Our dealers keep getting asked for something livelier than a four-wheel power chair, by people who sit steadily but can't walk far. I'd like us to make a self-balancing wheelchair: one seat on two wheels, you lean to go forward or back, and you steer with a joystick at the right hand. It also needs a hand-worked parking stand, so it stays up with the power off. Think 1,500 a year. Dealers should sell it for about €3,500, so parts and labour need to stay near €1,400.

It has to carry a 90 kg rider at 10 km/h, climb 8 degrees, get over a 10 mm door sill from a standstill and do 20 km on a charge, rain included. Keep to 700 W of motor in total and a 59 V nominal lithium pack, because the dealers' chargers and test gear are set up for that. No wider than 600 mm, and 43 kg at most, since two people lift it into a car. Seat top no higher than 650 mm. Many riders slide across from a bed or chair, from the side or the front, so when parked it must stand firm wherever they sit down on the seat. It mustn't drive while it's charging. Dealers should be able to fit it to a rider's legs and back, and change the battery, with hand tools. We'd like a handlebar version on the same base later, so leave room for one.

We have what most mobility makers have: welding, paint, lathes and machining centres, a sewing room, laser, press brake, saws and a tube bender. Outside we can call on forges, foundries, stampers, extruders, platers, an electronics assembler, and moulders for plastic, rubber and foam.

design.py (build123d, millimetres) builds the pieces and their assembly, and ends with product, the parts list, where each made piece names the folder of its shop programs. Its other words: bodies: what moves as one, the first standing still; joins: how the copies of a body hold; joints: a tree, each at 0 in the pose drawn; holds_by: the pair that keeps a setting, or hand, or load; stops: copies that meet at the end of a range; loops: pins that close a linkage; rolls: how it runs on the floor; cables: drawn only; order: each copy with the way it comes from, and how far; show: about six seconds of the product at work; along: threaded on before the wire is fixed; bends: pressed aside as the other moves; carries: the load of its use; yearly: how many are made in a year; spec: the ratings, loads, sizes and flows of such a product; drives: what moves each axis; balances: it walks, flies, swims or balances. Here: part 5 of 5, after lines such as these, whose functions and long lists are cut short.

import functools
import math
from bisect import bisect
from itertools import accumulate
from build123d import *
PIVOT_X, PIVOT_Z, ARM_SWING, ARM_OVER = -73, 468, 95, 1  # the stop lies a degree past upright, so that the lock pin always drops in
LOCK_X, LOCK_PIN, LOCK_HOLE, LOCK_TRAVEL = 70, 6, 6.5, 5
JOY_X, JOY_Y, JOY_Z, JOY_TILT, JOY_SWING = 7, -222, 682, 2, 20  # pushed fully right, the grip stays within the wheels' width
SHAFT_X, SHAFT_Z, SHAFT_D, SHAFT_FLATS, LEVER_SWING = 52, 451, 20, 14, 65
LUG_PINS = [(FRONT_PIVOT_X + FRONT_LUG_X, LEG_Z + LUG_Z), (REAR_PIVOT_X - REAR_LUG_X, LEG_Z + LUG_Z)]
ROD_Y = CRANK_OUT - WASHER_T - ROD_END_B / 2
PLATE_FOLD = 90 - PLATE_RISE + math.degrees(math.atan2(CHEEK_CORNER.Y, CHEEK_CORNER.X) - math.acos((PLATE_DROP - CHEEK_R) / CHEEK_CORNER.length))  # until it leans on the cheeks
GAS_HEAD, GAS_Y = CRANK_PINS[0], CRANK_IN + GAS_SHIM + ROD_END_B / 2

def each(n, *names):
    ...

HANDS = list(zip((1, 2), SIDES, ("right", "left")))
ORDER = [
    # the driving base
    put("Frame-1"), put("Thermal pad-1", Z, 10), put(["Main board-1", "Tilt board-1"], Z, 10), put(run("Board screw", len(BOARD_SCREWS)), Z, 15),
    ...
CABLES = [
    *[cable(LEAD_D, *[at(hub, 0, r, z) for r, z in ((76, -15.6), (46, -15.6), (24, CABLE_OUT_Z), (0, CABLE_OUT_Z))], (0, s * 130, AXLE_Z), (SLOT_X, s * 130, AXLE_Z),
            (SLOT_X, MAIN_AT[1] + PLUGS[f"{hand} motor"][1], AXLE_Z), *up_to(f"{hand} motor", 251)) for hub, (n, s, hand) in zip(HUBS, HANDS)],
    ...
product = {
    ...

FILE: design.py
    # Seat depth and footplate height are set by moving screws to other holes. For transport the arms swing back, and backrest and joystick are unscrewed
    "loops": [*[{"between": [f"{end} rod", f"{end} leg"], "at": [x, ROD_Y, z], "axis": [0, 1, 0]} for end, (x, z) in zip(("front", "rear"), LUG_PINS)],
              {"between": ["gas rod", "lever"], "at": [GAS_HEAD[0], GAS_Y, GAS_HEAD[1]], "axis": [0, 1, 0]}],
    "stops": [{"joint": "lever", "at": 0, "between": ["Buffer-1", "Stop post-1"]}, {"joint": "lever", "at": LEVER_SWING, "between": ["Crank-1", "Buffer-2"]},
              *[{"joint": f"{hand} arm", "at": angle, "between": [f"Stop dowel-{n}", f"{hand.title()} side plate-1"]} for n, s, hand in HANDS for angle in (-ARM_OVER, ARM_SWING)],
              *[{"joint": "footplate", "at": angle, "between": ["Footplate-1", "Right footplate bracket-1"]} for angle in (0, round(PLATE_FOLD, 1))]],
    "bends": [["Joystick boot-1", piece] for piece in ("Joystick stick-1", "Right grip-1", "Left grip-1")],
    "drives": [{"joint": f"{hand} wheel", "by": each(n, "Motor stator", "Motor rotor"), "rated": 20, "peak": 50, "speed": 894, "brake": False} for n, s, hand in HANDS],
    "balances": True,
    "rolls": {"along": [1, 0, 0], "wheels": [[f"{hand} wheel", f"Tyre-{n}"] for n, s, hand in HANDS]},
    "carries": [{"on": ["Seat cover-1"], "newtons": 883}],
    # Battery rail: 59 V (50 to 65.6), 16 A rated and 50 A peak, from the pack through its fuse and protection board; 2 x 2.5 mm2 lead to J1. It feeds both six-transistor bridges, four 820 uF cans and a 70 V clamp.
    # The charger ends at 4.1 V a cell, which leaves a tenth of the pack for braking. Only the charge lead is cut on a full pack, never the drive's. The pack's warning and thermistor run on from J1 to J16,
    # and the controller slows and stops the chair before a limit is reached.
    # Drive 12 V, 1 A, from its own step-down converter: gate drivers, buzzer, and through 150 ohm the leg sensor. From it 5 V, 0.15 A, stepped down: Hall sensors and comparators; 3.3 V, 0.1 A: controller and tilt board;
    # and the joystick's own 5 V, from a regulator that limits at 0.1 A.
    # Lamp 12 V, 1 A, from a second converter behind a fuse: five lamps and the gauge. A short in a lamp, or in the joystick's or the seat's lead, leaves the drive running.
    # Right and left motor: bridges Q1-Q6 and Q7-Q12, 10 A rated and 25 A peak a phase; each gate has its own input. At 10 km/h a motor makes 31 V, and 25 A take 19 V more.
    # The shunts are read both ways, and comparators shut a bridge at 30 A of driving or braking current. A watchdog resets a hung controller, which opens all gates.
    # One lead each through the axle, with 3 x 1.5 mm2 phases to J2 and J3; its Hall and thermistor wires run on from there to J4 and J5, and each has 10 nF to ground.
    # Charge socket: 3 A, by a plug to the pack's fused charge lead. The charger bridges its third pin to minus, which bars driving (J15, read through 4k7).
    # So does more than 20 V on the charge pins, which J15 reads by a second wire through 100k over 4k7. The pack's blocking diode keeps them dead without a charger.
    # Lamps: J6 and J7, each rear lamp looped from the front one. Start button: J8. Service socket: J9. Tilt board: J14.
    # Joystick, horn button, gauge and pod lamp meet in the pod, and share one lead to the joystick socket and J10. The stick's signal is divided to 3 V, and a broken wire reads 0 V, which is a fault.
    # Power switch, leg sensor and presence mat meet in the harness joint, and share one lead to the seat socket and J11.
    # The switch enables the drive's converter, and the leg sensor's line keeps it on until the stand is locked: then the open switch cuts the drives, whatever the controller does.
    # There is no brake and no stop button: the motors brake, and the legs park. Each lead is drawn as one round cable, and the plugs on the boards are left out
    "cables": CABLES,
    "order": ORDER,
    "show": [{"move": {"left lock": LOCK_TRAVEL, "footplate": 80}, "seconds": 0.4}, {"move": {"left arm": 60}, "seconds": 0.5}, {"move": {"left arm": 0, "footplate": 0}, "seconds": 0.5},
             {"move": {"left lock": 0}, "light": True, "seconds": 0.2}, {"move": {"lever": LEVER_SWING}, "seconds": 0.8}, {"move": {"roll": 600}, "seconds": 1.4},
             {"move": {"joystick": JOY_SWING}, "seconds": 0.3}, {"move": {"joystick": -JOY_SWING, "roll": 0}, "seconds": 1.4}, {"move": {"joystick": 0, "lever": 0}, "seconds": 0.8}],
    "spec": {"grams": 43000, "size": [None, 600, None], "volts": 59, "watts": 700}}
